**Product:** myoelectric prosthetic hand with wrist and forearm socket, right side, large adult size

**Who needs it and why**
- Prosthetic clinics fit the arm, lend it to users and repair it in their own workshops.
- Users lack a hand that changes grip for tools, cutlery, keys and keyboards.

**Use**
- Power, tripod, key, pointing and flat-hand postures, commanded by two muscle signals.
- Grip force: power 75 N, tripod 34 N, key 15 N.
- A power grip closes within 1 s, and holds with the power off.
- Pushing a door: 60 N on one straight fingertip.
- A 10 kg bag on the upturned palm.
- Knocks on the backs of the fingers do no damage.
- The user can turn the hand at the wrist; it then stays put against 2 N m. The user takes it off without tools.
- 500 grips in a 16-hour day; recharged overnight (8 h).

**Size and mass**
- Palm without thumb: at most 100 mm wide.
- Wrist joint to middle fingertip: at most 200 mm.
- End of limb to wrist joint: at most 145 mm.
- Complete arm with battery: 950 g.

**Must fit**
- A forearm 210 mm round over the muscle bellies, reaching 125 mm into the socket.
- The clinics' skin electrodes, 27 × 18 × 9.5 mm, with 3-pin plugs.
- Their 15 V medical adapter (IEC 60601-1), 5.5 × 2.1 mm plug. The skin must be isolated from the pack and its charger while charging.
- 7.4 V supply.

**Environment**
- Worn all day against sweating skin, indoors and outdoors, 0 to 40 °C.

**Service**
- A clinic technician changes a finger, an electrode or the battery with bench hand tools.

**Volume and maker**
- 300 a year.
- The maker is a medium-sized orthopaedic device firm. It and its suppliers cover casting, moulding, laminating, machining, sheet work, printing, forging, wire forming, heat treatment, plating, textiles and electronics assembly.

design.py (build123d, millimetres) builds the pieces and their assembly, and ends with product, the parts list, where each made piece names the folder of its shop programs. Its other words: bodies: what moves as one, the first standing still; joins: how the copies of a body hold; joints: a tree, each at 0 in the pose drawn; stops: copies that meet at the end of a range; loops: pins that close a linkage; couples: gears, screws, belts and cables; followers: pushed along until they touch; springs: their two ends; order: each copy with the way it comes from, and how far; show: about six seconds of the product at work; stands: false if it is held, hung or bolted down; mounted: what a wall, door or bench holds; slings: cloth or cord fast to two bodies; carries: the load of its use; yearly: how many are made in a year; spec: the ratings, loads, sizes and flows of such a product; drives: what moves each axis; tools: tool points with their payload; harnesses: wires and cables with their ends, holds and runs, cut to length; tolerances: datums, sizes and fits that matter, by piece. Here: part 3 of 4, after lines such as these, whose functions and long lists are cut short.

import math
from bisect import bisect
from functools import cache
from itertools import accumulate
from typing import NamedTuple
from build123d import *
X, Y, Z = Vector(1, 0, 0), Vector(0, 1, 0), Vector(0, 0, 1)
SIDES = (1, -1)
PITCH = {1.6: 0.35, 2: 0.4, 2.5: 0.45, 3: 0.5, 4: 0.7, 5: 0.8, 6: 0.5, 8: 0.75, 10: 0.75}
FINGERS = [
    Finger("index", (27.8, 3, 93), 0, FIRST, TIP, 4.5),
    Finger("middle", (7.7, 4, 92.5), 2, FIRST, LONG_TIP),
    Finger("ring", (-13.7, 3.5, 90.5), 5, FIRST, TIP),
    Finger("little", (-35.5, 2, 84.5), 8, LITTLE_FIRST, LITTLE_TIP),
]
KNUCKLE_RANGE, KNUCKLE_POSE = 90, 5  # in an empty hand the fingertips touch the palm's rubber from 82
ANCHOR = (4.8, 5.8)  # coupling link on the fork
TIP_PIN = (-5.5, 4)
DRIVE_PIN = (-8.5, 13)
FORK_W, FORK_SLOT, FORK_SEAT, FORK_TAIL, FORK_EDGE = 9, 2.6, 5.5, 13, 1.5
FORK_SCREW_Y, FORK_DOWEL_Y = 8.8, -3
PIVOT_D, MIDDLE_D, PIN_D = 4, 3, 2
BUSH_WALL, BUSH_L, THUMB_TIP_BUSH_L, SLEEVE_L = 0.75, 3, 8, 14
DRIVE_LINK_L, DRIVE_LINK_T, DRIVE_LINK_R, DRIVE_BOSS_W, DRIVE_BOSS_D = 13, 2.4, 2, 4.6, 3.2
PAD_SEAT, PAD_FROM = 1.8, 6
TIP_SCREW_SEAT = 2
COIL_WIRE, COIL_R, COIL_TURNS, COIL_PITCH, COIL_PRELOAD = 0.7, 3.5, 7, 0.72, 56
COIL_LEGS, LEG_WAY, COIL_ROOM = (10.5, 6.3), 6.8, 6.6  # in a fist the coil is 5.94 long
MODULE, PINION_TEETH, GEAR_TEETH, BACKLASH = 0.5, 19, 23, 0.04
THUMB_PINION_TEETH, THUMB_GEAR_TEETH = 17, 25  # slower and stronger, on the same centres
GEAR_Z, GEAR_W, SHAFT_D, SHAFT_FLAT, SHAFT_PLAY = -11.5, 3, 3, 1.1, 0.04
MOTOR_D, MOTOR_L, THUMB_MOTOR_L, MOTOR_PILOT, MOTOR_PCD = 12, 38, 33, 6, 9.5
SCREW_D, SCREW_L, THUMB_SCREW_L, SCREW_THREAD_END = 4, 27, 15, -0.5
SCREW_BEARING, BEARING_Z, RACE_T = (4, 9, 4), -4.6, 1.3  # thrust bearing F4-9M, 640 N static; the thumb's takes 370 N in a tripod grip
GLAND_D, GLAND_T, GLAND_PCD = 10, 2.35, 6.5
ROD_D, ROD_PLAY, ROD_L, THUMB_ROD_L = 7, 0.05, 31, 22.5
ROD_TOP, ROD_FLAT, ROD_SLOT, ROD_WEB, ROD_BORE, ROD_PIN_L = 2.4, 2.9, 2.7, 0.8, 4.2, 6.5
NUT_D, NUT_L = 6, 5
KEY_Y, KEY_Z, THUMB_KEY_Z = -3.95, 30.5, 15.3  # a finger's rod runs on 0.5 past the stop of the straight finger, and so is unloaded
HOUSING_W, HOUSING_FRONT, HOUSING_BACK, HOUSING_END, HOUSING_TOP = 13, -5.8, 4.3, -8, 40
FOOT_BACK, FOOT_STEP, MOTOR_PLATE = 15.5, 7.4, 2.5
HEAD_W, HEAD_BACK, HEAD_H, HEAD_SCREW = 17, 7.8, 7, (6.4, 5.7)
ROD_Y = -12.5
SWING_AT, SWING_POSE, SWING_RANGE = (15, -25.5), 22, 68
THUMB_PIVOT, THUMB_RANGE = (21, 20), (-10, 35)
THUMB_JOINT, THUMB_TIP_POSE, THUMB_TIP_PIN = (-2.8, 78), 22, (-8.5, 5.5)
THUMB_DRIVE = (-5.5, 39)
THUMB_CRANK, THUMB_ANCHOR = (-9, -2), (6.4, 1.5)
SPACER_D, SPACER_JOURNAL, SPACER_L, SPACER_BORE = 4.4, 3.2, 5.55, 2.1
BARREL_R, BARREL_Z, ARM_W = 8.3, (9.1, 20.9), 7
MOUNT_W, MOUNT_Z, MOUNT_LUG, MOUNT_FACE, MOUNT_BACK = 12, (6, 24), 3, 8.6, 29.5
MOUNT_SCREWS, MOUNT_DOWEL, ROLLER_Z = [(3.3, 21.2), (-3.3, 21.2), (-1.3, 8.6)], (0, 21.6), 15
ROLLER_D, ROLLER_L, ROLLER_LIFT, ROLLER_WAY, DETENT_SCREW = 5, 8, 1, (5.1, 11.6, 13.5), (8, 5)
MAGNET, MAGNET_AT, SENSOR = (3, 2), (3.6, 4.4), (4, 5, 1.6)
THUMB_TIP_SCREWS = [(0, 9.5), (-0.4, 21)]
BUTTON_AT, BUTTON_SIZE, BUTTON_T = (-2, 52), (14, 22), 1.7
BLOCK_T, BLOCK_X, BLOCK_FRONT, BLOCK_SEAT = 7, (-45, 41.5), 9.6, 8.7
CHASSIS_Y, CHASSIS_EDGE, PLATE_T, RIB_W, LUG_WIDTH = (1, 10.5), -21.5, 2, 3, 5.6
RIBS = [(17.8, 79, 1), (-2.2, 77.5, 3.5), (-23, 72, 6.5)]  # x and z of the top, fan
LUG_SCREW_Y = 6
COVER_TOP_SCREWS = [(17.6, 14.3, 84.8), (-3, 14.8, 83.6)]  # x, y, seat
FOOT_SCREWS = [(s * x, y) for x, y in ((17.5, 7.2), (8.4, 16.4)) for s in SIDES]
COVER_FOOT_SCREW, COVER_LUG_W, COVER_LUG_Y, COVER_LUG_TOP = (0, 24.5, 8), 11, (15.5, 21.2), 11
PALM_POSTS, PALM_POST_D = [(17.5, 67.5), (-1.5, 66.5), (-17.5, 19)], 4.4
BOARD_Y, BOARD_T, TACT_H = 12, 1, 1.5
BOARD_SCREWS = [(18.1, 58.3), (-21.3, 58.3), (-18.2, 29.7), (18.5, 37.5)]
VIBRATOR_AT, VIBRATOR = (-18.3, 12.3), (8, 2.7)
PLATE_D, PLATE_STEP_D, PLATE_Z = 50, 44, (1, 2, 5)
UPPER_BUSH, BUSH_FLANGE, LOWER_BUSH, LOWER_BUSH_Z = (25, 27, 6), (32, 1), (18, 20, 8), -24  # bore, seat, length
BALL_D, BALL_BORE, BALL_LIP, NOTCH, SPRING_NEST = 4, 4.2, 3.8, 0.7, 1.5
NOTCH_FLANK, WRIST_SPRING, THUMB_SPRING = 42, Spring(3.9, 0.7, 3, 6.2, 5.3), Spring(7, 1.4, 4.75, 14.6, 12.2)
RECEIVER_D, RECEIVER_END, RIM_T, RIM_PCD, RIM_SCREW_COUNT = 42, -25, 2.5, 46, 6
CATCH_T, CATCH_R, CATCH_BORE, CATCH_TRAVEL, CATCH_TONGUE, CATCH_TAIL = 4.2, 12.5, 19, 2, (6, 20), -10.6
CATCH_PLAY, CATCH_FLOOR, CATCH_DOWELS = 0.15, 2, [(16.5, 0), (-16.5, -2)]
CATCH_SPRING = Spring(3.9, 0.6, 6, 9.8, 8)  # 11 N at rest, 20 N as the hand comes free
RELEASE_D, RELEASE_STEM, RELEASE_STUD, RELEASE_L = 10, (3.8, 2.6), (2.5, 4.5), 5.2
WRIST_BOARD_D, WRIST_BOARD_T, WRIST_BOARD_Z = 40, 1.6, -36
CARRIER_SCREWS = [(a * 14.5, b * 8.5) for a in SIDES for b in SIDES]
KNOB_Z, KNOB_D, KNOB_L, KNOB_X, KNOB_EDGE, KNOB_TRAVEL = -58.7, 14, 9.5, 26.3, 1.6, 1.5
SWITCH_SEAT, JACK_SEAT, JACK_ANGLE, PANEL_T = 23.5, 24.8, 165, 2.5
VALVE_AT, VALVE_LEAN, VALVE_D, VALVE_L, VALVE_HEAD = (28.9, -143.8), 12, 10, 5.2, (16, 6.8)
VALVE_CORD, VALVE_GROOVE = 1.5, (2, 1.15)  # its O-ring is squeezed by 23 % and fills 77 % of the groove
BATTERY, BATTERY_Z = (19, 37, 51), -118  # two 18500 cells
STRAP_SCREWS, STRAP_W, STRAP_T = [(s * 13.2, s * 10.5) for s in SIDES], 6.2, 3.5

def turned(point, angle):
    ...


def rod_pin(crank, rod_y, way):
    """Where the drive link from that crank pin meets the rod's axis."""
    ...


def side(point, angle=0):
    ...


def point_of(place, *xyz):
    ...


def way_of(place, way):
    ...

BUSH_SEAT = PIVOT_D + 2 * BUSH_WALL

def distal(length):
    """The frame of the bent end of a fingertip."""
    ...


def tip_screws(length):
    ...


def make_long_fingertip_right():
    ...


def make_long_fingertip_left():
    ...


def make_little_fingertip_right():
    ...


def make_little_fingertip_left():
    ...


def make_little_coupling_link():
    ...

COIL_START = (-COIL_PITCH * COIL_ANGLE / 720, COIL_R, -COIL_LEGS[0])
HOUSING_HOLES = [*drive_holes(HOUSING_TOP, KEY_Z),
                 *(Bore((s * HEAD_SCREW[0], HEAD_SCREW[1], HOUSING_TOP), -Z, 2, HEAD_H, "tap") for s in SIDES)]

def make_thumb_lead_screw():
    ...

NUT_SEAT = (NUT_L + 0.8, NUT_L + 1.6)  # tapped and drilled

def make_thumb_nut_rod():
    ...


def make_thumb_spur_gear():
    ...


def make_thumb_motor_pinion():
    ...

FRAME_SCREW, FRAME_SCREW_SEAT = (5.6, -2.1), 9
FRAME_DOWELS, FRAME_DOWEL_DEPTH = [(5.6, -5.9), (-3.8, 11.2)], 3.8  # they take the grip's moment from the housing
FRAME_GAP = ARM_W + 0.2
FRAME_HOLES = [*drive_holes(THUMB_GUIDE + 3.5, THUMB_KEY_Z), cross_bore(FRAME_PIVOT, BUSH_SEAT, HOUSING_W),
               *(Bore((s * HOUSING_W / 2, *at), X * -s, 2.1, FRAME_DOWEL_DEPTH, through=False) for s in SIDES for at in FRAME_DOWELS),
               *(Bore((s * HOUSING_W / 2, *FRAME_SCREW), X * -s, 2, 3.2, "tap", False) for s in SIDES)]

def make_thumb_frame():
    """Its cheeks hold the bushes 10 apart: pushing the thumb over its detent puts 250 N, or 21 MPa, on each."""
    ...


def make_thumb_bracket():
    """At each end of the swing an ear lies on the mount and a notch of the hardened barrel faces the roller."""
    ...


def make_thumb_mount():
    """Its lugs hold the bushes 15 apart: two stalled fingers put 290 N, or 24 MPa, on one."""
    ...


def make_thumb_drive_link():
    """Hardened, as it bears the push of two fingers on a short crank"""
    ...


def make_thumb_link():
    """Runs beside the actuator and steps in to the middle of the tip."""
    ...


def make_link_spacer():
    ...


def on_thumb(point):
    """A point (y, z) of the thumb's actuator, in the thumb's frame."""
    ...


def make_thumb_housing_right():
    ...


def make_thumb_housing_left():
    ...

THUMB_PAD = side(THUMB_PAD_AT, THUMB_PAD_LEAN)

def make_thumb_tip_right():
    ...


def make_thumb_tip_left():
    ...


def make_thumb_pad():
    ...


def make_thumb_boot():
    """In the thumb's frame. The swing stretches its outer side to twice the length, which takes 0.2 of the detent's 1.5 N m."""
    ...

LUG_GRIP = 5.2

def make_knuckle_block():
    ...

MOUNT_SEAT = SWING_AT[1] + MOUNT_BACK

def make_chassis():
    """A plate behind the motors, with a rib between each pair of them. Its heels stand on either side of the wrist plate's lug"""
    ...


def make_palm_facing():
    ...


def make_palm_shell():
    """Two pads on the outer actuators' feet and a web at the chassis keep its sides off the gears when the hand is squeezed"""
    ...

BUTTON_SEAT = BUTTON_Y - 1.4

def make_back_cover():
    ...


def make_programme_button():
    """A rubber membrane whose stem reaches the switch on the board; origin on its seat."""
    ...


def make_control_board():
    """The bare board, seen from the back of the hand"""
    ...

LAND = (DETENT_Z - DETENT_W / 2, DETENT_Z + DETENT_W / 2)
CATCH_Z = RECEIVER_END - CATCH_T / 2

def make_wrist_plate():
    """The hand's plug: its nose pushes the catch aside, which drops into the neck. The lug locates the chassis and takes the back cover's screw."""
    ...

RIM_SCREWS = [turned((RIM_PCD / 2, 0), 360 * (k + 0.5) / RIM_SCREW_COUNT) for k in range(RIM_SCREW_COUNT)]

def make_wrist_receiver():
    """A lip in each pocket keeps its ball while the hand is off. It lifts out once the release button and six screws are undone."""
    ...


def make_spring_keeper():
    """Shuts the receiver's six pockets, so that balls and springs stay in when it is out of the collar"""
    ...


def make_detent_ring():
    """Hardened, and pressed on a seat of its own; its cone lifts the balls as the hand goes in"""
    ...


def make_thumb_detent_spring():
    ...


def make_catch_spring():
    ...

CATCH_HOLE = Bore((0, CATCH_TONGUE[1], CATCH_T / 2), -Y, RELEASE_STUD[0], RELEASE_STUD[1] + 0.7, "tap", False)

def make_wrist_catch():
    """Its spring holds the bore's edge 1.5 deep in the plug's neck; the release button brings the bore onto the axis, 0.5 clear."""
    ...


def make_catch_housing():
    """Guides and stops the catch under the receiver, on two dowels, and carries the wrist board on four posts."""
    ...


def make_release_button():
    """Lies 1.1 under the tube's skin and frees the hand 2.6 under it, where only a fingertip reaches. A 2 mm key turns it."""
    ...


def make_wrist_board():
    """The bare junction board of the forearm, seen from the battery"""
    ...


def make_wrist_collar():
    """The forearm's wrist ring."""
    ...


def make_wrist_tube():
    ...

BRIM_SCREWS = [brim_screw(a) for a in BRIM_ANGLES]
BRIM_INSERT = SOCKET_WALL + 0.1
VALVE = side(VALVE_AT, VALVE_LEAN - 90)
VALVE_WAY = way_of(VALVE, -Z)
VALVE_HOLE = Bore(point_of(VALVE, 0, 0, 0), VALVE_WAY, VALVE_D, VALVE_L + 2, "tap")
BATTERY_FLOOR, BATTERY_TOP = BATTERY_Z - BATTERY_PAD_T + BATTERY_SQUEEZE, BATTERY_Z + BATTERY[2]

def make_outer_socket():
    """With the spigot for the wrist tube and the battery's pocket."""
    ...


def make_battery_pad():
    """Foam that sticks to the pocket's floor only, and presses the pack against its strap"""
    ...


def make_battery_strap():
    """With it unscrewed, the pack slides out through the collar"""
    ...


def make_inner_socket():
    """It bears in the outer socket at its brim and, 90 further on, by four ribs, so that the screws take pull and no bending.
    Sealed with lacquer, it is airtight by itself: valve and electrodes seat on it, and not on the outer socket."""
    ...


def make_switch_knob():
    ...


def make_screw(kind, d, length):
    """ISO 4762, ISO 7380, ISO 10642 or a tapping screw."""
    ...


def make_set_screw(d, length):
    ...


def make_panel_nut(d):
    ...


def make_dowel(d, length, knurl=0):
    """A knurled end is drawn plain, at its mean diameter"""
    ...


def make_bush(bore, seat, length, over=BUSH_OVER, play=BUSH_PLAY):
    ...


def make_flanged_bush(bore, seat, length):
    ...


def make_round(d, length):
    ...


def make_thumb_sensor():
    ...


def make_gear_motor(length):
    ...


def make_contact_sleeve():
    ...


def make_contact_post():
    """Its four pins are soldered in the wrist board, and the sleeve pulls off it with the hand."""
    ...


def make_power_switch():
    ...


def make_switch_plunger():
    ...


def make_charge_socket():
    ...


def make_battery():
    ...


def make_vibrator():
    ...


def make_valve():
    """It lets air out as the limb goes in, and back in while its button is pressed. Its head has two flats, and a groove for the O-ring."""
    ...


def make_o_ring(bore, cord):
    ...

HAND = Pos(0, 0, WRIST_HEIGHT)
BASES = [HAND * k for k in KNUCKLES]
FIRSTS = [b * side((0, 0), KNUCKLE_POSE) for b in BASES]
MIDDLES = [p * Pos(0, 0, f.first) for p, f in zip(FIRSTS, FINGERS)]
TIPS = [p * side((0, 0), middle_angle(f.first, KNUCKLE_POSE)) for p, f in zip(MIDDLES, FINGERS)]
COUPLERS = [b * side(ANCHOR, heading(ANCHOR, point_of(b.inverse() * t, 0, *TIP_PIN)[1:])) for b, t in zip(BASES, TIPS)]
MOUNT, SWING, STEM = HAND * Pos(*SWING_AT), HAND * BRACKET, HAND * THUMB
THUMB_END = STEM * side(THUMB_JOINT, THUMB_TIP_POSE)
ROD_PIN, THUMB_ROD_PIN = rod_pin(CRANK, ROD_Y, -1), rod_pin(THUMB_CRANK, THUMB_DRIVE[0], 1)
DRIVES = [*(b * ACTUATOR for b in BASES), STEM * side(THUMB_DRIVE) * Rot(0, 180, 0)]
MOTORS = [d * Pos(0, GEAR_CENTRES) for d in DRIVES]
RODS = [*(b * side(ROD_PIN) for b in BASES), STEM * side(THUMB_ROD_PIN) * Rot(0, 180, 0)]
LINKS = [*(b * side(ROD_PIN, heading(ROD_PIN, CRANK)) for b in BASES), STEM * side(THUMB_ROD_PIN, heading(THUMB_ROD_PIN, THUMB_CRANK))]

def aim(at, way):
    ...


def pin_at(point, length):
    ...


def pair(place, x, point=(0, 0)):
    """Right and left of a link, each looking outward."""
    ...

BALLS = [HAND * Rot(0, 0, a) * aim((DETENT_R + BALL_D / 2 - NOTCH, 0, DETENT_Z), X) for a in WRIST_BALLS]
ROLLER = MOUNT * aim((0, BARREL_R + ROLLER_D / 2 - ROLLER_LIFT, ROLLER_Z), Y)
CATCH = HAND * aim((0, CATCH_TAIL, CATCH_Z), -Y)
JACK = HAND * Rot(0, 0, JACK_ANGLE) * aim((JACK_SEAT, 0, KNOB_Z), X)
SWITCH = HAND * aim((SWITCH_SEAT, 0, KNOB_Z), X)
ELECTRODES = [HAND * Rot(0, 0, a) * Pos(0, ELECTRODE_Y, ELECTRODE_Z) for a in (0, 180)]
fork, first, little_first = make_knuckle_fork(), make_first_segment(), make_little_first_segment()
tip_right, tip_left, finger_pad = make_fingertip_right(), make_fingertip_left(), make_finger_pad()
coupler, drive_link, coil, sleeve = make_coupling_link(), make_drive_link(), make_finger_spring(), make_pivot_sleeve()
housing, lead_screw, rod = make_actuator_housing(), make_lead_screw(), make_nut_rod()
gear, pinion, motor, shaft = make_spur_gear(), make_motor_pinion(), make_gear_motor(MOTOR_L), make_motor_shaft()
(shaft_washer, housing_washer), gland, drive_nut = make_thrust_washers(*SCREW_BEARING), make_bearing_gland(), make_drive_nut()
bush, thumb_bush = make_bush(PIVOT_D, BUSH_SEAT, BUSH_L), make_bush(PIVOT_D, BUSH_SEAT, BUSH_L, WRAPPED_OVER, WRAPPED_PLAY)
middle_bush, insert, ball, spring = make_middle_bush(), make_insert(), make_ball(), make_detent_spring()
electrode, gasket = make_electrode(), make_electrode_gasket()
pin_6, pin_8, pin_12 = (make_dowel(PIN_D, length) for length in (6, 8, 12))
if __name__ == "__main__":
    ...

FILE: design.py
    link_pin, fork_pin, middle_pin = make_dowel(PIN_D, 8, knurl=2), make_dowel(PIN_D, ROD_PIN_L, knurl=1.4), make_dowel(MIDDLE_D, 16, knurl=1.8)
    pivot_screw, tip_screw, motor_screw = make_screw("ISO7380", 2.5, 5), make_screw("TAPPING", 1.6, 6), make_screw("ISO4762", 1.6, 5)
    fork_screw, housing_screw, rim_screw = make_screw("ISO10642", 2.5, 12), make_screw("ISO10642", 2, 12), make_screw("ISO10642", 2, 8)
    cap_screw, small_screw, carrier_screw = make_screw("ISO4762", 2.5, 10), make_screw("ISO4762", 2, 5), make_screw("ISO4762", 2, 16)
    foot_screw, socket_screw, mount_screw = make_screw("ISO10642", 3, 10), make_screw("ISO7380", 4, 6), make_screw("ISO4762", 2.5, 12)
    cover_screw, palm_screw = make_screw("TAPPING", 2.2, 9.5), make_screw("TAPPING", 2.2, 16)
    bearing_seat, board_top = Pos(0, 0, BEARING_Z), BOARD_Y + BOARD_T
    assembly = Compound(children=[
        HAND * make_outer_socket(),  # Outer socket-1
        HAND * make_inner_socket(),  # Inner socket-1
        *[HAND * aim(Vector(at) + way * BRIM_INSERT, -way) * insert for at, way in BRIM_SCREWS],  # Insert
        *[HAND * aim(at, -way) * socket_screw for at, way in BRIM_SCREWS],  # Socket screw
        *[p * electrode for p in ELECTRODES],  # Electrode
        *[p * gasket for p in ELECTRODES],  # Electrode gasket
        HAND * VALVE * make_valve(),  # Socket valve-1
        HAND * VALVE * Pos(0, 0, VALVE_GROOVE[1] / 2) * make_o_ring(VALVE_D, VALVE_CORD),  # Valve O-ring-1
        HAND * Pos(0, 0, BATTERY_FLOOR) * make_battery_pad(),  # Battery pad-1
        HAND * Pos(0, 0, BATTERY_Z) * make_battery(),  # Battery-1
        HAND * Pos(0, 0, BATTERY_TOP) * make_battery_strap(),  # Battery strap-1
        *[HAND * Pos(*at, BATTERY_TOP + STRAP_T) * cover_screw for at in STRAP_SCREWS],  # Strap screw
        HAND * make_wrist_tube(),  # Wrist tube-1
        SWITCH * make_power_switch(),  # Power switch-1
        SWITCH * make_switch_plunger(),  # Switch plunger-1
        HAND * aim((KNOB_X, 0, KNOB_Z), X) * make_switch_knob(),  # Switch knob-1
        JACK * make_charge_socket(),  # Charge socket-1
        HAND * aim((SWITCH_SEAT - PANEL_T, 0, KNOB_Z), -X) * make_panel_nut(10),  # Large panel nut-1
        JACK * aim((0, 0, -PANEL_T), -Z) * make_panel_nut(8),  # Small panel nut-1
        HAND * make_wrist_collar(),  # Wrist collar-1
        HAND * make_wrist_receiver(),  # Wrist receiver-1
        HAND * make_flanged_bush(*UPPER_BUSH),  # Upper wrist bush-1
        HAND * Pos(0, 0, LOWER_BUSH_Z) * make_bush(*LOWER_BUSH),  # Lower wrist bush-1
        HAND * Pos(0, 0, LAND[0]) * make_detent_ring(),  # Detent ring-1
        *[p * ball for p in BALLS],  # Detent ball
        *[p * Pos(0, 0, SPRING_NEST) * spring for p in BALLS],  # Detent spring
        HAND * make_spring_keeper(),  # Spring keeper-1
        HAND * Pos(0, 0, RECEIVER_END - CATCH_T) * make_wrist_catch(),  # Wrist catch-1
        CATCH * make_catch_spring(),  # Catch spring-1
        HAND * make_catch_housing(),  # Catch housing-1
        *[HAND * Pos(*at, RECEIVER_END - 4) * pin_8 for at in CATCH_DOWELS],  # Catch dowel
        HAND * aim((0, CATCH_TONGUE[1], CATCH_Z), Y) * make_release_button(),  # Release button-1
        HAND * Plane((0, 0, WRIST_BOARD_Z), X, -Z).location * make_wrist_board(),  # Wrist board-1
        *[HAND * aim((*p, WRIST_BOARD_Z - WRIST_BOARD_T), -Z) * carrier_screw for p in CARRIER_SCREWS],  # Carrier screw
        *[HAND * Pos(*p) * rim_screw for p in RIM_SCREWS],  # Receiver screw
        HAND * make_contact_post(),  # Slip ring post-1
        HAND * make_contact_sleeve(),  # Slip ring sleeve-1
        HAND * make_wrist_plate(),  # Wrist plate-1
        *[HAND * aim((*p, PLATE_Z[0]), -Z) * foot_screw for p in FOOT_SCREWS],  # Wrist screw
        HAND * make_chassis(),  # Chassis-1
        HAND * make_knuckle_block(),  # Knuckle block-1
        *[HAND * Pos(x, LUG_SCREW_Y, z + LUG_GRIP) * cap_screw for x, z, _ in RIBS],  # Block screw
        HAND * make_palm_shell(),  # Palm shell-1
        HAND * make_palm_facing(),  # Palm facing-1
        *[HAND * aim((x, CHASSIS_Y[1], z), Y) * palm_screw for x, z in PALM_POSTS],  # Palm screw
        HAND * make_back_cover(),  # Back cover-1
        HAND * aim(COVER_FOOT_SCREW, Y) * make_screw("ISO10642", 3, 8),  # Cover foot screw-1
        *[HAND * Pos(*p) * cover_screw for p in COVER_TOP_SCREWS],  # Cover screw
        HAND * Plane((BUTTON_AT[0], BUTTON_SEAT, BUTTON_AT[1]), -X, Y).location * make_programme_button(),  # Programme button-1
        HAND * Plane((0, BOARD_Y, 0), -X, Y).location * make_control_board(),  # Control board-1
        *[HAND * aim((x, board_top, z), Y) * small_screw for x, z in BOARD_SCREWS],  # Board screw

        HAND * aim((VIBRATOR_AT[0], CHASSIS_Y[1], VIBRATOR_AT[1]), Y) * make_vibrator(),  # Vibrator-1
        *[p * housing for p in DRIVES[:4]],  # Actuator housing
        *[b * Pos(s * HEAD_SCREW[0], ROD_Y + HEAD_SCREW[1], -FORK_SEAT) * housing_screw for b in BASES for s in SIDES],  # Housing screw
        *[p * motor for p in MOTORS[:4]],  # Gear motor
        *[p * shaft for p in MOTORS[:4]],  # Gear motor shaft
        MOTORS[4] * make_gear_motor(THUMB_MOTOR_L),  # Thumb motor-1
        MOTORS[4] * shaft,  # Thumb motor shaft-1
        *[p * aim((s * MOTOR_PCD / 2, 0, -MOTOR_PLATE), -Z) * motor_screw for p in MOTORS for s in SIDES],  # Motor screw
        *[p * Pos(0, 0, GEAR_Z) * Rot(0, 0, 90) * pinion for p in MOTORS[:4]],  # Motor pinion
        MOTORS[4] * Pos(0, 0, GEAR_Z) * Rot(0, 0, 90) * make_thumb_motor_pinion(),  # Thumb motor pinion-1
        *[p * Pos(0, 0, GEAR_Z) * Rot(0, 0, 90) * gear for p in DRIVES[:4]],  # Spur gear
        DRIVES[4] * Pos(0, 0, GEAR_Z) * Rot(0, 0, 90) * make_thumb_spur_gear(),  # Thumb spur gear-1
        *[p * lead_screw for p in DRIVES[:4]],  # Lead screw
        DRIVES[4] * make_thumb_lead_screw(),  # Thumb lead screw-1
        *[p * bearing_seat * Pos(0, 0, SCREW_BEARING[2] - RACE_T) * housing_washer for p in DRIVES],  # Thrust bearing housing ring
        *[p * bearing_seat * shaft_washer for p in DRIVES],  # Thrust bearing shaft ring
        *[p * Pos(0, 0, HOUSING_END) * gland for p in DRIVES],  # Bearing gland
        *[p * Pos(0, 0, -length) * drive_nut for p, length in zip(RODS, [ROD_L] * 4 + [THUMB_ROD_L])],  # Drive nut
        *[p * rod for p in RODS[:4]],  # Nut rod
        RODS[4] * make_thumb_nut_rod(),  # Thumb nut rod-1
        *[p * pin_at((KEY_Y, KEY_Z), 12) * pin_12 for p in DRIVES[:4]],  # Key pin
        DRIVES[4] * pin_at((KEY_Y, THUMB_KEY_Z), 12) * pin_12,  # Key pin-5
        *[p * drive_link for p in LINKS[:4]],  # Drive link
        LINKS[4] * make_thumb_drive_link(),  # Thumb drive link-1
        *[p * pin_at((0, 0), ROD_PIN_L) * fork_pin for p in LINKS],  # Rod pin
        *[p * pin_at(DRIVE_PIN, 12) * pin_12 for p in FIRSTS],  # Drive pin
        *[p * fork for p in BASES],  # Knuckle fork
        *[p * aim((0, FORK_SCREW_Y, -FORK_SEAT - BLOCK_T), -Z) * fork_screw for p in BASES],  # Fork screw
        *[p * Pos(0, FORK_DOWEL_Y, -FORK_SEAT - 3.7) * pin_6 for p in BASES],  # Fork dowel
        *[q * bush for p in BASES for q in pair(p, FORK_W / 2 - BUSH_L)],  # Pivot bush
        THUMB_END * pin_at((0, 0), THUMB_TIP_BUSH_L) * make_bush(PIVOT_D, BUSH_SEAT, THUMB_TIP_BUSH_L),  # Thumb tip bush-1
        *[p * aim((0, 0, 0), X) * sleeve for p in [*BASES, THUMB_END]],  # Pivot sleeve
        *[q * pivot_screw for p in [*BASES, THUMB_END] for q in pair(p, SLEEVE_L / 2)],  # Pivot screw
        *[p * first for p in FIRSTS[:3]],  # First segment
        FIRSTS[3] * little_first,  # Little first segment-1
        *[p * coupler for p in COUPLERS[:3]],  # Coupling link
        COUPLERS[3] * make_little_coupling_link(),  # Little coupling link-1
        *[p * pin_at(ANCHOR, 8) * pin_8 for p in BASES],  # Anchor pin
        *[p * pin_at(TIP_PIN, 8) * link_pin for p in TIPS],  # Link pin
        THUMB_END * pin_at(THUMB_TIP_PIN, 8) * link_pin,  # Link pin-5
        *[p * pin_at((0, 0), 16) * middle_pin for p in MIDDLES],  # Middle pin
        *[p * aim((0, 0, 0), X) * middle_bush for p in TIPS],  # Middle bush
        *[p * coil for p in MIDDLES],  # Finger spring
        *[TIPS[k] * tip_right for k in (0, 2)],  # Fingertip right
        *[TIPS[k] * tip_left for k in (0, 2)],  # Fingertip left
        TIPS[1] * make_long_fingertip_right(),  # Long fingertip right-1
        TIPS[1] * make_long_fingertip_left(),  # Long fingertip left-1
        TIPS[3] * make_little_fingertip_right(),  # Little fingertip right-1
        TIPS[3] * make_little_fingertip_left(),  # Little fingertip left-1
        *[p * aim((-TIP_SCREW_SEAT, *at), -X) * tip_screw for p, f in zip(TIPS, FINGERS) for at in tip_screws(f.tip)],  # Tip screw
        *[p * distal(f.tip) * Pos(0, -PAD_SEAT, PAD_FROM) * finger_pad for p, f in zip(TIPS, FINGERS)],  # Finger pad
        MOUNT * make_thumb_mount(),  # Thumb mount-1
        *[HAND * aim((SWING_AT[0] + x, CHASSIS_Y[1], z), Y) * mount_screw for x, z in MOUNT_SCREWS],  # Mount screw
        HAND * aim((SWING_AT[0] + MOUNT_DOWEL[0], MOUNT_SEAT + 3.5, MOUNT_DOWEL[1]), -Y) * pin_8,  # Mount dowel-1
        MOUNT * aim((0, MOUNT_BACK, ROLLER_Z), Y) * make_set_screw(*DETENT_SCREW),  # Detent screw-1
        ROLLER * Pos(0, 0, ROLLER_D / 2) * make_thumb_detent_spring(),  # Thumb detent spring-1
        Pos(ROLLER.position - Z * (ROLLER_L / 2)) * make_round(ROLLER_D, ROLLER_L),  # Detent roller-1
        MOUNT * Pos(*MAGNET_AT, BARREL_Z[1] - MAGNET[1] - 0.1) * make_round(*MAGNET),  # Thumb magnet-1
        MOUNT * Pos(*MAGNET_AT, MOUNT_Z[1]) * make_thumb_sensor(),  # Thumb sensor-1
        MOUNT * Pos(0, 0, MOUNT_Z[0]) * make_dowel(PIVOT_D, 18),  # Swing pin-1
        SWING * make_thumb_bracket(),  # Thumb bracket-1
        *[MOUNT * Pos(0, 0, z) * thumb_bush for z in (MOUNT_Z[1] - BUSH_L, MOUNT_Z[0])],  # Thumb bush
        *[p * thumb_bush for p in pair(STEM, FRAME_GAP / 2)],  # Thumb bush
        STEM * pin_at((0, 0), 14) * make_dowel(PIVOT_D, 14),  # Thumb pin-1
        STEM * pin_at(THUMB_CRANK, ROD_PIN_L) * fork_pin,  # Crank pin-1
        DRIVES[4] * make_thumb_frame(),  # Thumb frame-1
        STEM * make_thumb_link(),  # Thumb link-1
        STEM * aim((ARM_W / 2, *THUMB_ANCHOR), X) * make_link_spacer(),  # Link spacer-1
        STEM * aim((ARM_W / 2 + SPACER_L, *THUMB_ANCHOR), X) * make_screw("ISO4762", 2, 10),  # Spacer screw-1
        STEM * make_thumb_housing_right(),  # Thumb housing right-1
        STEM * make_thumb_housing_left(),  # Thumb housing left-1
        *[p * small_screw for p in pair(STEM, FRAME_SCREW_SEAT, on_thumb(FRAME_SCREW))],  # Thumb housing screw
        *[p * pin_6 for at in FRAME_DOWELS for p in pair(STEM, HOUSING_W / 2 - FRAME_DOWEL_DEPTH, on_thumb(at))],  # Thumb housing dowel
        THUMB_END * make_thumb_tip_right(),  # Thumb tip right-1
        THUMB_END * make_thumb_tip_left(),  # Thumb tip left-1
        *[THUMB_END * aim((-TIP_SCREW_SEAT, *at), -X) * tip_screw for at in THUMB_TIP_SCREWS],  # Tip screw
        THUMB_END * THUMB_PAD * make_thumb_pad(),  # Thumb pad-1
        STEM * make_thumb_boot(),  # Thumb boot-1
    ])


# Product

NYLON, ACETAL, ALLOY, STAINLESS = "PA12", "acetal (POM)", "aluminium 6061-T6", "stainless steel 303"
RUBBER, EPDM, GEL = "rubber NBR", "rubber EPDM", "TPE"  # 40, 40 and 10 Shore A
STRONG_ALLOY, SHEET, BRASS, BRONZE = "aluminium 7075-T6", "stainless steel 420", "brass C360", "phosphor bronze"
BLACK, LACQUER, SOFT = "#15171f plastic", "#121318 paint", "#1c1e26 rubber"
MADE = [
    (NYLON, BLACK, ["Outer socket", "Inner socket", "Wrist tube", "Palm shell", "Back cover", "First segment", "Little first segment", "Battery strap",
                    *(f"{name} {half}" for name in ("Fingertip", "Long fingertip", "Little fingertip", "Thumb housing", "Thumb tip")
                      for half in ("right", "left"))]),
    (RUBBER, SOFT, ["Palm facing", "Finger pad", "Thumb pad", "Programme button"]),
    (GEL, SOFT, ["Thumb boot"]),
    (EPDM, "grey rubber", ["Electrode gasket"]),
    (STRONG_ALLOY, LACQUER, ["Chassis", "Knuckle block", "Knuckle fork", "Actuator housing"]),
    (STRONG_ALLOY, "anodised aluminium", ["Thumb frame", "Thumb mount", "Wrist plate"]),
    (ALLOY, "anodised aluminium", ["Wrist receiver", "Spring keeper"]),
    (ALLOY, LACQUER, ["Wrist collar"]),
    ("stainless steel 304", "stainless steel", ["Wrist catch"]),
    (STAINLESS, "stainless steel", ["Lead screw", "Thumb lead screw", "Motor pinion", "Thumb motor pinion", "Pivot sleeve", "Nut rod", "Thumb nut rod"]),
    (STAINLESS, "blackened steel", ["Release button"]),
    (SHEET, "blackened steel", ["Coupling link", "Little coupling link"]),
    (SHEET, "stainless steel", ["Thumb link", "Thumb drive link", "Thumb bracket", "Detent ring"]),
    (BRONZE, "bronze", ["Drive nut", "Bearing gland"]),
    (BRASS, "brass", ["Drive link", "Spur gear", "Thumb spur gear", "Link spacer"]),
    ("spring steel", "steel", ["Finger spring", "Detent spring", "Thumb detent spring", "Catch spring"]),
    ("foam", "grey foam", ["Battery pad"]),
    (ACETAL, BLACK, ["Switch knob", "Catch housing", "Middle bush"]),
    ("FR4", "green", ["Control board", "Wrist board"]),
]
STANDARD = {
    "ISO7380 M4x6": ["Socket screw"], "ISO10642 M3x8": ["Cover foot screw"], "ISO10642 M3x10": ["Wrist screw"],
    "ISO10642 M2x8": ["Receiver screw"], "ISO10642 M2.5x12": ["Fork screw"], "ISO10642 M2x12": ["Housing screw"],
    "ISO4762 M2.5x10": ["Block screw"], "ISO4762 M2.5x12": ["Mount screw"], "ISO4762 M2x5": ["Board screw", "Thumb housing screw"],
    "ISO4762 M2x10": ["Spacer screw"], "ISO4762 M1.6x5": ["Motor screw"], "TAPPING 1.6x6": ["Tip screw"],
    "TAPPING 2.2x9.5": ["Cover screw", "Strap screw"], "TAPPING 2.2x16": ["Palm screw"], "INSERT M4x4": ["Insert"], "BALL 4": ["Detent ball"],
    "ISO2338 2x6": ["Fork dowel", "Thumb housing dowel"], "ISO2338 2x8": ["Mount dowel", "Catch dowel"], "ISO2338 2x12": ["Key pin"],
    "ISO2338 4x14": ["Thumb pin"], "ISO2338 4x18": ["Swing pin"], "ISO4762 M2x16": ["Carrier screw"], "MAGNET 3x2": ["Thumb magnet"],
    "ORING 10x1.5": ["Valve O-ring"],
}
HARD_PINS = {
    "hardened knurled pin 2 x 6.5": ["Rod pin", "Crank pin"], "hardened dowel pin ISO 8734 2 x 12": ["Drive pin"],
    "hardened knurled pin 2 x 8": ["Link pin"], "hardened knurled pin 3 x 16": ["Middle pin"], "hardened dowel pin ISO 8734 2 x 8": ["Anchor pin"],
}
FINGER_MOTOR = "coreless DC gear motor 12 mm, 7.4 V 3.5 W, planetary head 6.6:1, magnetic encoder"
THUMB_MOTOR = "coreless DC gear motor 12 mm, 7.4 V 2 W, planetary head 16:1, magnetic encoder"
SLIP_RING = "pull-apart coaxial wrist slip ring, 4 rings, 6 A"
THRUST_BEARING = "thrust ball bearing F4-9M, 4 x 9 x 4"
POWER_SWITCH = "latching push switch M10, 12 V 6 A, knurled plunger, with leads"


def thread(male, d, start, end, pitch=None):
    return {"male": male, "d": d, "pitch": pitch or PITCH[d], "from": start, "to": end}


def copies(name, *numbers):
    return [f"{name}-{n}" for n in numbers]


def put(names, way=None, travel=20, place=HAND):
    step = {"put": [names] if isinstance(names, str) else names}
    return step if way is None else {**step, "from": way_of(place, way), "travel": travel}


def both_sides(name, first_number, place, travel=8):
    return [put(f"{name}-{first_number + k}", X * s, travel, place) for k, s in enumerate(SIDES)]


def hinge(name, on, moves, place, axis=X, **more):
    return {"name": name, "type": "hinge", "on": on, "moves": moves, "at": place.position, "axis": way_of(place, axis), **more}


def slide(name, on, moves, place, travel, **more):
    return {**hinge(name, on, moves, place, Z, range=travel, **more), "type": "slide"}


def loop(a, b, place):
    return {"between": [a, b], "at": place.position, "axis": way_of(place, X)}


motor_threads = [thread(False, 1.6, (s * MOTOR_PCD / 2, 0, 0), (s * MOTOR_PCD / 2, 0, 3.2)) for s in SIDES]
pieces = {
    **{name: {"folder": name.lower().replace(" ", "_"), "material": material, "finish": finish} for material, finish, names in MADE for name in names},
    **{name: {"bought": size} for size, names in STANDARD.items() for name in names},
    **{name: {"bought": size, "material": SHEET, "finish": "stainless steel"} for size, names in HARD_PINS.items() for name in names},
    "Pivot screw": {"bought": "ISO7380 M2.5x5", "finish": "stainless steel"},
    "Pivot bush": {"bought": "polymer plain bush 4 x 5.5 x 3", "material": ACETAL, "finish": "grey plastic", "grams": 0.05},
    "Thumb tip bush": {"bought": "polymer plain bush 4 x 5.5 x 8", "material": ACETAL, "finish": "grey plastic", "grams": 0.13},
    "Thumb bush": {"bought": "steel-backed PTFE plain bush ISO 3547, 4 x 5.5 x 3, 140 MPa", "finish": "steel", "grams": 0.25},
    "Upper wrist bush": {"bought": "flanged polymer plain bush 25 x 27 x 7", "material": ACETAL, "finish": "grey plastic", "grams": 1.1},
    "Lower wrist bush": {"bought": "polymer plain bush 18 x 20 x 8", "material": ACETAL, "finish": "grey plastic", "grams": 0.7},
    "Thrust bearing shaft ring": {"bought": THRUST_BEARING, "finish": "steel", "grams": 0.7},
    "Thrust bearing housing ring": {"bought": THRUST_BEARING, "finish": "steel", "grams": 0.5},
    "Detent roller": {"bought": "hardened cylindrical roller DIN 5402, 5 x 8", "material": "bearing steel 100Cr6", "finish": "steel"},
    "Detent screw": {"bought": "fine-thread set screw DIN 913, M8 x 0.75 x 5", "material": "stainless steel 304", "finish": "stainless steel",
                     "threads": [thread(True, DETENT_SCREW[0], (0, 0, 0), (0, 0, -DETENT_SCREW[1]))]},
    "Thumb sensor": {"bought": "Hall switch 3.3 V, 4 mT, potted, with leads", "finish": "black plastic", "grams": 0.2},
    "Gear motor": {"bought": FINGER_MOTOR, "finish": "steel", "grams": 22, "threads": motor_threads},
    "Gear motor shaft": {"bought": FINGER_MOTOR, "finish": "steel", "grams": 1},
    "Thumb motor": {"bought": THUMB_MOTOR, "finish": "steel", "grams": 20, "threads": motor_threads},
    "Thumb motor shaft": {"bought": THUMB_MOTOR, "finish": "steel", "grams": 1},
    "Slip ring post": {"bought": f"plug of a {SLIP_RING}", "finish": "black plastic", "grams": 5},
    "Slip ring sleeve": {"bought": f"socket of a {SLIP_RING}", "finish": "black plastic", "grams": 4},
    "Power switch": {"bought": POWER_SWITCH, "finish": "nickel", "grams": 4, "threads": [thread(True, 10, (0, 0, 0), (0, 0, -5))]},
    "Switch plunger": {"bought": POWER_SWITCH, "finish": "nickel", "grams": 1},
    "Charge socket": {"bought": "JACK 5.5x2.1"},
    "Large panel nut": {"bought": "panel nut M10 x 0.75", "finish": "nickel", "grams": 0.8, "threads": [thread(False, 10, (0, 0, 0), (0, 0, 2))]},
    "Small panel nut": {"bought": "panel nut M8 x 1", "finish": "nickel", "grams": 0.6, "threads": [thread(False, 8, (0, 0, 0), (0, 0, 2), 1)]},
    "Battery": {"bought": "lithium-ion battery pack 7.4 V 2 Ah, with protection, balancer, 10k thermistor, 5 A fuse and three-wire lead",
                "finish": "blue plastic", "grams": 75},
    "Electrode": {"bought": "myoelectric skin electrode with amplifier and 3-pin socket, 27 x 18 x 9.5", "finish": "grey plastic", "grams": 4.5},
    "Vibrator": {"bought": "coin vibration motor 8 x 2.7, 3 V 80 mA, self-adhesive, with leads", "finish": "steel", "grams": 0.8},
    "Socket valve": {"bought": "socket expulsion valve M10 with release button", "finish": "black plastic", "grams": 1.5,
                     "threads": [thread(True, VALVE_D, (0, 0, 0), (0, 0, -VALVE_L))]},
}
for name, length in (("Lead screw", SCREW_L), ("Thumb lead screw", THUMB_SCREW_L)):
    pieces[name]["threads"] = [thread(True, SCREW_D, (0, 0, length), (0, 0, SCREW_THREAD_END))]
for name, length in (("Nut rod", ROD_L), ("Thumb nut rod", THUMB_ROD_L)):
    pieces[name]["threads"] = [thread(False, NUT_D, (0, 0, -length), (0, 0, NUT_SEAT[0] - length))]
pieces["Drive nut"]["threads"] = [thread(male, d, (0, 0, 0), (0, 0, NUT_L)) for male, d in ((False, SCREW_D), (True, NUT_D))]
pieces["Bearing gland"]["threads"] = [thread(True, GLAND_D, (0, 0, 0), (0, 0, GLAND_T))]
pieces["Release button"]["threads"] = [thread(True, RELEASE_STUD[0], (0, 0, 0), (0, 0, -RELEASE_STUD[1]))]
for name, b in (("Actuator housing", HOUSING_HOLES[1]), ("Thumb frame", FRAME_HOLES[1]), ("Wrist catch", CATCH_HOLE), ("Inner socket", VALVE_HOLE)):
    pieces[name]["threads"] = [thread(False, b.d, b.at, tuple(Vector(b.at) + b.along * b.depth))]

bodies = {
    "forearm": ["Outer socket-1"],
    "palm": ["Wrist plate-1", "Detent ring-1", "Slip ring sleeve-1", "Chassis-1", "Knuckle block-1", "Palm shell-1",
             "Palm facing-1", "Back cover-1", "Programme button-1", "Control board-1", "Thumb mount-1", "Mount dowel-1", "Detent screw-1",
             "Thumb detent spring-1", "Thumb boot-1", "Vibrator-1", "Thumb sensor-1",
             *copies("Wrist screw", 1, 2, 3, 4), *copies("Block screw", 1, 2, 3), *copies("Palm screw", 1, 2, 3),
             "Cover foot screw-1", *copies("Cover screw", 1, 2), *copies("Board screw", 1, 2, 3, 4), *copies("Mount screw", 1, 2, 3),
             *copies("Thumb bush", 1, 2)],
    "knob": ["Switch plunger-1", "Switch knob-1"],
    "catch": ["Wrist catch-1", "Release button-1"],
}
# "glue" is epoxy on the socket's spigot, the collar's skirt, magnet and sensor, silicone sealant on the slip ring,
# primed adhesive on the boot and the electrode gaskets, contact adhesive on rubber, tape under battery pad and vibrator,
# and retaining compound on gears, thrust bearings, glands, drive nuts and the spring keeper.
# Pins pressed into metal get that compound too, screws in metal a thread locker, and lead screws, rods, gears, detents and catch
# a PTFE grease; none is listed
joins = [
    ["Wrist tube-1", "Outer socket-1", "glue"], ["Wrist collar-1", "Wrist tube-1", "glue"],
    ["Battery pad-1", "Outer socket-1", "glue"], ["Spring keeper-1", "Wrist receiver-1", "glue"],
    *([name, "Inner socket-1", "glue"] for name in copies("Electrode gasket", 1, 2)),
    *([f"Electrode-{n}", f"Electrode gasket-{n}", "press"] for n in (1, 2)),
    *([name, "Inner socket-1", "press"] for name in copies("Insert", 1, 2, 3, 4)),  # knurled, and set with heat
    ["Switch knob-1", "Switch plunger-1", "press"], ["Detent ring-1", "Wrist plate-1", "press"], ["Slip ring sleeve-1", "Wrist plate-1", "glue"],
    *([name, "Wrist receiver-1", "press"] for name in ("Upper wrist bush-1", "Lower wrist bush-1", *copies("Catch dowel", 1, 2))),
    ["Palm facing-1", "Palm shell-1", "glue"], ["Thumb boot-1", "Palm facing-1", "glue"], ["Programme button-1", "Back cover-1", "glue"],
    *([name, "Thumb mount-1", "press"] for name in copies("Thumb bush", 1, 2)), ["Mount dowel-1", "Chassis-1", "press"],
    ["Slip ring post-1", "Wrist board-1", "solder"], ["Vibrator-1", "Chassis-1", "glue"],
    ["Thumb magnet-1", "Thumb bracket-1", "glue"], ["Thumb sensor-1", "Thumb mount-1", "glue"],
]
joints = [
    hinge("wrist", "forearm", "palm", HAND, Z, holds_by=["Detent ball-1", "Detent ring-1"]),
    slide("power", "forearm", "knob", SWITCH, [-KNOB_TRAVEL, 0], holds_by=["Switch plunger-1", "Power switch-1"]),
    slide("wrist release", "forearm", "catch", CATCH, [0, CATCH_TRAVEL]),
]
springs = [{"copy": "Catch spring-1", "from": ["forearm", point_of(CATCH, 0, 0, CATCH_SPRING.fitted)], "to": ["catch", point_of(CATCH, 0, 0, 0)]}]
stops = [{"joint": "thumb swing", "at": at, "between": ["Thumb bracket-1", "Thumb mount-1"]} for at in (0, SWING_RANGE)]
stops += [{"joint": "wrist release", "at": at, "between": ["Wrist catch-1", "Catch housing-1"]} for at in (0, CATCH_TRAVEL)]
loops, couples, followers, drives = [], [], [], []


def actuator(n, digit, on, driven, stroke, housing, screw, rod, motor, link):
    """Lists one lead-screw drive, and gives the steps that build it."""
    place, shaft = DRIVES[n - 1], motor.replace("-", " shaft-")
    inner, outer, gland, gear, pinion, nut, key, pin = (f"{name}-{n}" for name in (
        "Thrust bearing shaft ring", "Thrust bearing housing ring", "Bearing gland", "Spur gear", "Motor pinion", "Drive nut", "Key pin", "Rod pin"))
    ratio = GEAR_TEETH / PINION_TEETH
    if digit == "thumb":
        gear, pinion, ratio = "Thumb spur gear-1", "Thumb motor pinion-1", THUMB_GEAR_TEETH / THUMB_PINION_TEETH
    bodies[on] += [housing, motor, key, outer, gland, *copies("Motor screw", 2 * n - 1, 2 * n)]
    bodies.update({f"{digit} rod": [rod, nut, pin], f"{digit} drive link": [link],
                   f"{digit} screw": [screw, gear, inner], f"{digit} rotor": [shaft, pinion]})
    joins.extend([a, b, "press"] for a, b in ((key, housing), (pin, rod)))
    joins.extend([a, b, "glue"] for a, b in ((pinion, shaft), (gear, screw), (outer, housing), (gland, housing), (nut, rod)))
    joints.extend([slide(f"{digit} rod", on, f"{digit} rod", RODS[n - 1], stroke),
                   hinge(f"{digit} drive link", f"{digit} rod", f"{digit} drive link", LINKS[n - 1]),
                   hinge(f"{digit} screw", on, f"{digit} screw", place, Z),
                   hinge(f"{digit} rotor", on, f"{digit} rotor", MOTORS[n - 1], Z)])
    loops.append(loop(f"{digit} drive link", driven, LINKS[n - 1] * Pos(0, 0, DRIVE_LINK_L)))
    couples.extend([{"follows": f"{digit} screw", "drive": f"{digit} rod", "ratio": -360 / PITCH[SCREW_D], "between": [screw, nut]},
                    {"follows": f"{digit} rotor", "drive": f"{digit} screw", "ratio": -ratio, "between": [pinion, gear]}])
    return [
        put(housing), put([inner, outer], -Z, 10, place), put(screw, -Z, 38, place), put(gland, -Z, 8, place), put(gear, -Z, 5, place),
        put([motor, shaft], Z, 52, place) if on == "palm" else {"put": [motor, shaft], "path": [way_of(place, Z * 1.5), way_of(place, Y * 15)]},
        put(copies("Motor screw", 2 * n - 1, 2 * n), -Z, 12, place), put(pinion, -Z, 5, place),
        {"group": f"{digit} rod", "steps": [put(rod), put(nut, -Z, 7, place), put(link, Z, 6, place), put(pin, X, 8, place)]},
        put(f"@{digit} rod", Z, 34, place), put(key, X, 18, place),
    ]


def tip_steps(left, right, bush_copy, pad_copy, pad_place, screws, place, inside=()):
    joins.extend([[pad_copy, left, "glue"], [bush_copy, left, "press"], [bush_copy, right, "press"]])
    return [put(left), *(put(name, X, 12, place) for name in (bush_copy, *inside)), put(right, X, 12, place),
            put(screws, -X, 12, place), put(pad_copy, -Y, 10, pad_place)]


finger_stroke = [rod_pin(turned(DRIVE_PIN, a), ROD_Y, -1)[1] - ROD_PIN[1] for a in (KNUCKLE_RANGE, 0)]
FINGER_PIECES = [("First segment-1", "Coupling link-1", "Fingertip {}-1"), ("First segment-2", "Coupling link-2", "Long fingertip {}-1"),
                 ("First segment-3", "Coupling link-3", "Fingertip {}-2"), ("Little first segment-1", "Little coupling link-1", "Little fingertip {}-1")]
finger_steps = []
for n, (finger, (segment, link, halves), base) in enumerate(zip(FINGERS, FINGER_PIECES, BASES), 1):
    digit, right, left, coil_copy = finger.name, halves.format("right"), halves.format("left"), f"Finger spring-{n}"
    two, three = (2 * n - 1, 2 * n), copies("Tip screw", 3 * n - 2, 3 * n - 1, 3 * n)
    bodies["palm"] += [f"Knuckle fork-{n}", f"Fork screw-{n}", f"Fork dowel-{n}", f"Anchor pin-{n}",
                       *copies("Pivot bush", *two), *copies("Housing screw", *two)]
    bodies[f"{digit} first"] = [segment, f"Pivot sleeve-{n}", f"Middle pin-{n}", coil_copy, *copies("Pivot screw", *two)]
    bodies[f"{digit} tip"] = [left, right, f"Finger pad-{n}", f"Link pin-{n}", *three, f"Middle bush-{n}"]
    bodies[f"{digit} coupler"] = [link]
    joins += [[a, b, "press"] for a, b in (
        (f"Fork dowel-{n}", "Knuckle block-1"), (f"Anchor pin-{n}", f"Knuckle fork-{n}"), (f"Middle pin-{n}", segment), (f"Link pin-{n}", right),
        *((name, f"Knuckle fork-{n}") for name in copies("Pivot bush", *two)))]
    joints += [hinge(f"{digit} knuckle", "palm", f"{digit} first", base, range=[-KNUCKLE_POSE, KNUCKLE_RANGE - KNUCKLE_POSE]),
               hinge(f"{digit} middle joint", f"{digit} first", f"{digit} tip", MIDDLES[n - 1]),
               hinge(f"{digit} coupler", "palm", f"{digit} coupler", COUPLERS[n - 1])]
    stops.append({"joint": f"{digit} knuckle", "at": -KNUCKLE_POSE, "between": [segment, f"Knuckle fork-{n}"]})
    loops.append(loop(f"{digit} coupler", f"{digit} tip", TIPS[n - 1] * side(TIP_PIN)))
    springs.append({"copy": coil_copy, "from": [f"{digit} first", point_of(MIDDLES[n - 1], *COIL_START)],
                    "to": [f"{digit} tip", point_of(TIPS[n - 1], -COIL_START[0], COIL_R, COIL_LEGS[1])]})
    # 7.1 mN m at the 1.25 A limit, through 6.6:1 and 23:19 at 81 % and the greased 0.7 lead at 38 %, is 157 N on a lever of 12 to 16; rated at 0.6 A
    drives.append({"joint": f"{digit} knuckle", "by": [f"Gear motor-{n}", f"Gear motor shaft-{n}"], "rated": 0.9, "peak": 1.9, "speed": 73})
    actuator_steps = actuator(n, digit, "palm", f"{digit} first", finger_stroke, *(
        f"{name}-{n}" for name in ("Actuator housing", "Lead screw", "Nut rod", "Gear motor", "Drive link")))
    bodies[f"{digit} drive link"].append(f"Drive pin-{n}")
    joins.append([f"Drive pin-{n}", f"Drive link-{n}", "press"])
    finger_steps[:0] = [  # the little finger comes first, so that each drive pin is pressed in from a free side
        {"group": f"{digit} actuator", "steps": actuator_steps},
        put(f"@{digit} actuator", -Y, 25, base), put(copies("Housing screw", *two), Z, 14, base), put(f"Fork dowel-{n}", Z, 8, base),
        {"group": f"{digit} finger", "steps": [
            put(f"Knuckle fork-{n}"), *both_sides("Pivot bush", two[0], base), put(link, Z, 12, base), put(f"Anchor pin-{n}", X, 14, base),
            put(segment, Z, 50, COUPLERS[n - 1]), put(f"Pivot sleeve-{n}", X, 18, base), *both_sides("Pivot screw", two[0], base),
            {"group": f"{digit} tip", "steps": tip_steps(left, right, f"Middle bush-{n}", f"Finger pad-{n}", TIPS[n - 1] * distal(finger.tip),
                                                         three, base, [coil_copy])},
            put(f"@{digit} tip", Z, 18, FIRSTS[n - 1]), put(f"Middle pin-{n}", X, 18, base), put(f"Link pin-{n}", X, 14, base)]},
        put(f"@{digit} finger", Z, 12, base), put(f"Fork screw-{n}", -Z, 14, base), put(f"Drive pin-{n}", X, 16, base)]

bodies["thumb bracket"] = ["Thumb bracket-1", "Link spacer-1", "Spacer screw-1", "Crank pin-1", "Thumb magnet-1", "Swing pin-1", "Thumb pin-1"]
bodies["thumb"] = ["Thumb housing right-1", "Thumb housing left-1", "Pivot sleeve-5", *copies("Thumb bush", 3, 4),
                   *copies("Pivot screw", 9, 10), *copies("Thumb housing screw", 1, 2), *copies("Thumb housing dowel", 1, 2, 3, 4)]
bodies["thumb tip"] = ["Thumb tip left-1", "Thumb tip right-1", "Thumb pad-1", "Link pin-5", *copies("Tip screw", 13, 14), "Thumb tip bush-1"]
bodies["thumb link"] = ["Thumb link-1"]
joins += [[a, b, "press"] for a, b in (
    *((name, "Thumb bracket-1") for name in ("Swing pin-1", "Thumb pin-1", "Crank pin-1")),
    *((name, "Thumb frame-1") for name in copies("Thumb bush", 3, 4)),
    *zip(copies("Thumb housing dowel", 1, 2, 3, 4), ["Thumb housing right-1", "Thumb housing left-1"] * 2),
    ("Link pin-5", "Thumb tip right-1"))]
joints += [
    hinge("thumb swing", "palm", "thumb bracket", SWING * Pos(0, 0, ROLLER_Z), -Z, range=[0, SWING_RANGE], holds_by=["Detent roller-1", "Thumb bracket-1"]),
    hinge("thumb flexion", "thumb bracket", "thumb", STEM, range=THUMB_RANGE),
    hinge("thumb end joint", "thumb", "thumb tip", THUMB_END),
    hinge("thumb link", "thumb bracket", "thumb link", STEM * side(THUMB_ANCHOR)),
]
loops.append(loop("thumb link", "thumb tip", THUMB_END * side(THUMB_TIP_PIN)))
# 255 N at the 0.83 A limit, on a lever of 7.7 to 9.5; rated at 0.38 A
drives.append({"joint": "thumb flexion", "by": ["Thumb motor-1", "Thumb motor shaft-1"], "rated": 0.9, "peak": 1.95, "speed": 40})
thumb_stroke = [THUMB_ROD_PIN[1] - rod_pin(turned(THUMB_CRANK, -a), THUMB_DRIVE[0], 1)[1] for a in THUMB_RANGE[::-1]]
thumb_steps = [
    *actuator(5, "thumb", "thumb", "thumb bracket", thumb_stroke, "Thumb frame-1", "Thumb lead screw-1", "Thumb nut rod-1", "Thumb motor-1",
              "Thumb drive link-1"),
    *both_sides("Thumb bush", 3, STEM),
    {"group": "bracket", "steps": [put("Thumb bracket-1"), put("Thumb magnet-1", Z, 5)]},
    put("@bracket", -Z, 15), put("Thumb pin-1", X, 15, STEM), put("Crank pin-1", X, 12, STEM),
    put("Link spacer-1", X, 8, STEM), put("Thumb link-1", X, 12, STEM), put("Spacer screw-1", X, 12, STEM),
    *both_sides("Thumb housing dowel", 1, STEM), *both_sides("Thumb housing dowel", 3, STEM),
    put("Thumb housing left-1", -X, 15, STEM), put("Thumb housing right-1", X, 15, STEM),
    *both_sides("Thumb housing screw", 1, STEM),
    {"group": "thumb tip", "steps": tip_steps("Thumb tip left-1", "Thumb tip right-1", "Thumb tip bush-1", "Thumb pad-1", THUMB_END * THUMB_PAD,
                                              copies("Tip screw", 13, 14), STEM)},
    {"group": "mount", "steps": [put("Thumb mount-1"), put("Thumb bush-1", Z, 8), put("Thumb bush-2", -Z, 8), put("Thumb sensor-1", Z, 5),
                                 put("Detent roller-1", -Y, 18)]},
    put("@mount", Y, 15), put("Swing pin-1", -Z, 20), put("Thumb detent spring-1", Y, 20), put("Detent screw-1", Y, 9),
]
detents = [(f"ball {n}", "forearm", f"Detent ball-{n}", "Detent ring-1", f"Detent spring-{n}", place, NOTCH, SPRING_NEST, WRIST_SPRING)
           for n, place in enumerate(BALLS, 1)]
detents.append(("roller", "palm", "Detent roller-1", "Thumb bracket-1", "Thumb detent spring-1", ROLLER, ROLLER_LIFT, ROLLER_D / 2, THUMB_SPRING))
for name, on, follower, cam, spring_copy, place, lift, seat, size in detents:
    bodies[name] = [follower]
    joints.append(slide(name, on, name, place, [0, lift]))
    followers.append({"joint": name, "between": [follower, cam], "toward": -1})
    springs.append({"copy": spring_copy, "from": [on, point_of(place, 0, 0, seat + size.fitted)], "to": [name, point_of(place, 0, 0, seat)]})

hand_steps = [
    put("Knuckle block-1"), put("Chassis-1", Y, 25), put(copies("Block screw", 1, 2, 3), Z, 12), put("Mount dowel-1", -Y, 8), *finger_steps,
    {"group": "wrist plug", "steps": [put("Wrist plate-1"), put("Detent ring-1", -Z, 30), put("Slip ring sleeve-1", -Z, 35)]},
    put("@wrist plug", -Z, 10), put(copies("Wrist screw", 1, 2, 3, 4), -Z, 14),
    {"group": "palm cover", "steps": [put("Palm shell-1"), put("Palm facing-1", -Y, 35)]},
    put("@palm cover", -Y, 35), put(copies("Palm screw", 1, 2, 3), Y),
    {"group": "thumb", "steps": thumb_steps},
    put("@thumb", -Y, 35), put(copies("Mount screw", 1, 2, 3), Y, 24),
    put("Vibrator-1", Y, 8),
    put("Control board-1", Y, 10), put(copies("Board screw", 1, 2, 3, 4), Y, 8),
    put("Thumb boot-1", Z, 115, STEM),
    put("@thumb tip", Z, 15, STEM), put("Link pin-5", X, 12, STEM), put("Pivot sleeve-5", X, 18, STEM), *both_sides("Pivot screw", 9, STEM),
    {"group": "back", "steps": [put("Back cover-1"), put("Programme button-1", Y, 10)]},
    put("@back", Y, 25), put("Cover foot screw-1", Y, 10), put(copies("Cover screw", 1, 2), Z, 12),
]

receiver_steps = [
    put("Wrist receiver-1"), put("Lower wrist bush-1", Z, 26), put("Upper wrist bush-1", Z, 8),
    *(put(f"{name}-{n}", Z, 14, place) for n, place in enumerate(BALLS, 1) for name in ("Detent ball", "Detent spring")),
    put("Spring keeper-1", -Z, 20), put(copies("Catch dowel", 1, 2), -Z, 6),
    {"group": "catch", "steps": [put("Catch housing-1"), put("Wrist catch-1", Z, 6), put("Catch spring-1", Z, 6)]}, put("@catch", -Z, 8),
    {"group": "contacts", "steps": [put("Wrist board-1"), put("Slip ring post-1", Z, 5)]}, put("@contacts", -Z, 20),
    put(copies("Carrier screw", 1, 2, 3, 4), -Z, 18),
]
tube_steps = [
    put("Wrist tube-1"), put(["Power switch-1", "Switch plunger-1"], X), put("Large panel nut-1", -X, 10), put("Switch knob-1", X, 8),
    put("Charge socket-1", Z, 20, JACK), put("Small panel nut-1", -Z, 12, JACK), put("Wrist collar-1", Z, 26),
]
order = [
    put("Inner socket-1"), *(put(f"Insert-{n}", -way, 8) for n, (_, way) in enumerate(BRIM_SCREWS, 1)),
    *(put(f"{name}-{n}", Y, 12, place) for n, place in enumerate(ELECTRODES, 1) for name in ("Electrode gasket", "Electrode")),
    put("Outer socket-1", Z, 135), *(put(f"Socket screw-{n}", -way, 8) for n, (_, way) in enumerate(BRIM_SCREWS, 1)),
    put("Valve O-ring-1", -VALVE_WAY, 8), put("Socket valve-1", -VALVE_WAY, 12), put("Battery pad-1", Z, 52),
    {"group": "tube", "steps": tube_steps}, put("@tube", Z, 22), put("Battery-1", Z, 118),
    put("Battery strap-1", Z, 68), put(copies("Strap screw", 1, 2), Z, 74),
    {"group": "receiver", "steps": receiver_steps}, put("@receiver", Z, 50), put(copies("Receiver screw", *range(1, RIM_SCREW_COUNT + 1)), Z, 10),
    {"group": "hand", "steps": hand_steps}, {**put("@hand", Z, 36), "aside": {"Wrist catch-1": [0, -CATCH_TRAVEL, 0]}},
    put("Release button-1", Y, 14),
]


def spot(x, y, z):
    return point_of(HAND, x, y, z)


def lead(on, at, out, row, pitch=0.8):
    return {"on": on, "by": "lead", "at": at, "out": out, "row": row, "pitch": pitch}


def socket(number, board="Control board-1", **more):
    return {"board": board, "ref": f"J{number}", **more}


def straight_through(nets, colours, size, amps):
    return [[net, f"unit.{pin}", f"plug.{pin}", f"{size} {colour}", a] for pin, (net, colour, a) in enumerate(zip(nets, colours.split(), amps), 1)]


def motor_wires(digit, amps, leads):
    """So many leads to each end of the winding, which share its current, and four to the encoder."""
    name = digit.upper()
    return straight_through([f"{name}_M1"] * leads + [f"{name}_M2"] * leads + ["GND", "+3V3", f"{name}_A", f"{name}_B"],
                            "red " * leads + "black " * leads + "blue orange yellow green", "AWG30 silicone",
                            [amps / leads] * 2 * leads + [0.006, 0.006, 0.001, 0.001])


def forearm_harness(name, after, unit, plug, run, wires, **more):
    """Reaches 50 out of the collar, so that it is plugged in sight, with the receiver lying on its side; the slack coils under the board."""
    return {"name": name, "after": after, "ends": {"unit": unit, "plug": plug}, "runs": [["unit", *run, "plug"]], "wires": wires, **more}


# Rails: CELL, 7.4 V from the battery and its 5 A fuse to the wrist board's relay; ARM, from there to the side switch, on AWG20 and 6 A contacts;
# ADAPTER, 0.4 A from a 15 V medical adapter (IEC 60601-1, class II) in the charge socket. It pulls the relay, which takes both poles of the pack
# off the arm and its electrodes, and feeds the wrist board's charger: 8.4 V, 0.5 A, and only from 0 to 40 C at the pack's thermistor.
# SKIN, 4 mA for the electrodes behind a 125 mA fuse;
# BAT, from the switch through the slip ring to three pins of J1; VM, behind the control board's 5 A fuse: 2.8 A at the rated torques,
# and 5 A for the half second until four stalled fingers are cut off, the thumb gripping after them; +3V3, from U1, 50 mA for the logic.
# Index and middle motor: U4, on J2 and J3. Ring and little motor: U5, on J4 and J5. Thumb motor and vibrator: U6, on J6 and J7.
# Each encoder shares its motor's plug and ends at U2, as does the Hall switch that tells the thumb's side position from the opposed one.
# The electrodes reach U2's converter through the slip ring and J1.
# The side switch cuts all drives; the lead screws lock themselves, so there are no brakes.
SERVICE_LOOP = [(-15, 26, -152), (-18, 14, -122), (-17, -2, -104), (-17, -15, -116), (-22, -3, -133), (-19, 9, -115)]
harnesses = [
    *({"name": f"{f.name.capitalize()} motor", "after": "Board screw-4", "runs": [["unit", length, "plug"]], "wires": motor_wires(f.name, 1.25, 2),
       "ends": {"unit": lead(f"Gear motor-{n}", point_of(m, 0, MOTOR_D / 2, MOTOR_L - 2.5), way_of(m, Y), way_of(m, X)),
                "plug": socket(n + 1, keyed="its lead reaches no other socket")}}
      for n, (f, m, length) in enumerate(zip(FINGERS, MOTORS, (19, 18, 16, 19)), 1)),
    {"name": "Thumb", "after": "Board screw-4",
     "ends": {"unit": lead("Thumb motor-1", point_of(MOTORS[4], MOTOR_D / 2, 0, THUMB_MOTOR_L - 2.5), way_of(STEM, Vector(-0.35, -0.35, -0.87)),
                           way_of(STEM, Vector(0, 0.93, -0.37))),
              "sensor": lead("Thumb sensor-1", point_of(MOUNT, MAGNET_AT[0], MAGNET_AT[1] + SENSOR[1] / 2, MOUNT_Z[1] + 1), Y, X), "plug": socket(6)},
     "holds": {"tie": {"tie": "Thumb mount-1", "at": spot(SWING_AT[0] + MOUNT_W / 2 + 1.6, -6, 21), "along": Y}},
     "runs": [["unit", 55, spot(36, -26, 15), spot(29, -22, 15), "tie", 32, spot(24, 4, 20), spot(23.5, 11, 17), "plug"], ["sensor", 14, "tie"]],
     "wires": [*motor_wires("thumb", 0.83, 1),
               *([net, f"sensor.{k}", f"plug.{k + 6}", f"AWG30 silicone {colour}", 0.002]
                 for k, (net, colour) in enumerate((("GND", "brown"), ("+3V3", "violet"), ("THUMB_SIDE", "white")), 1))]},
    {"name": "Vibrator", "after": "Board screw-4", "runs": [["unit", 12, "plug"]],
     "ends": {"unit": lead("Vibrator-1", spot(VIBRATOR_AT[0] - 2.4, 12, VIBRATOR_AT[1] + 3.2), (-0.6, 0, 0.8), (0.8, 0, 0.6)), "plug": socket(7)},
     "wires": straight_through(["VIBRATOR_M1", "VIBRATOR_M2"], "red blue", "AWG32 silicone", (0.08, 0.08))},
    {"name": "Wrist", "after": "Board screw-4", "runs": [["unit", 34, spot(0, 8, 12), "plug"]],
     "ends": {"unit": lead("Slip ring sleeve-1", spot(0, 0, -1), Z, -X, 1.2), "plug": socket(1, fitted_in_place=True)},
     "wires": straight_through(["BAT"] * 3 + ["GND"] * 3 + ["OPEN", "CLOSE"], "red red red black black black white grey", "AWG26 silicone",
                               [1.7] * 6 + [0.001] * 2)},
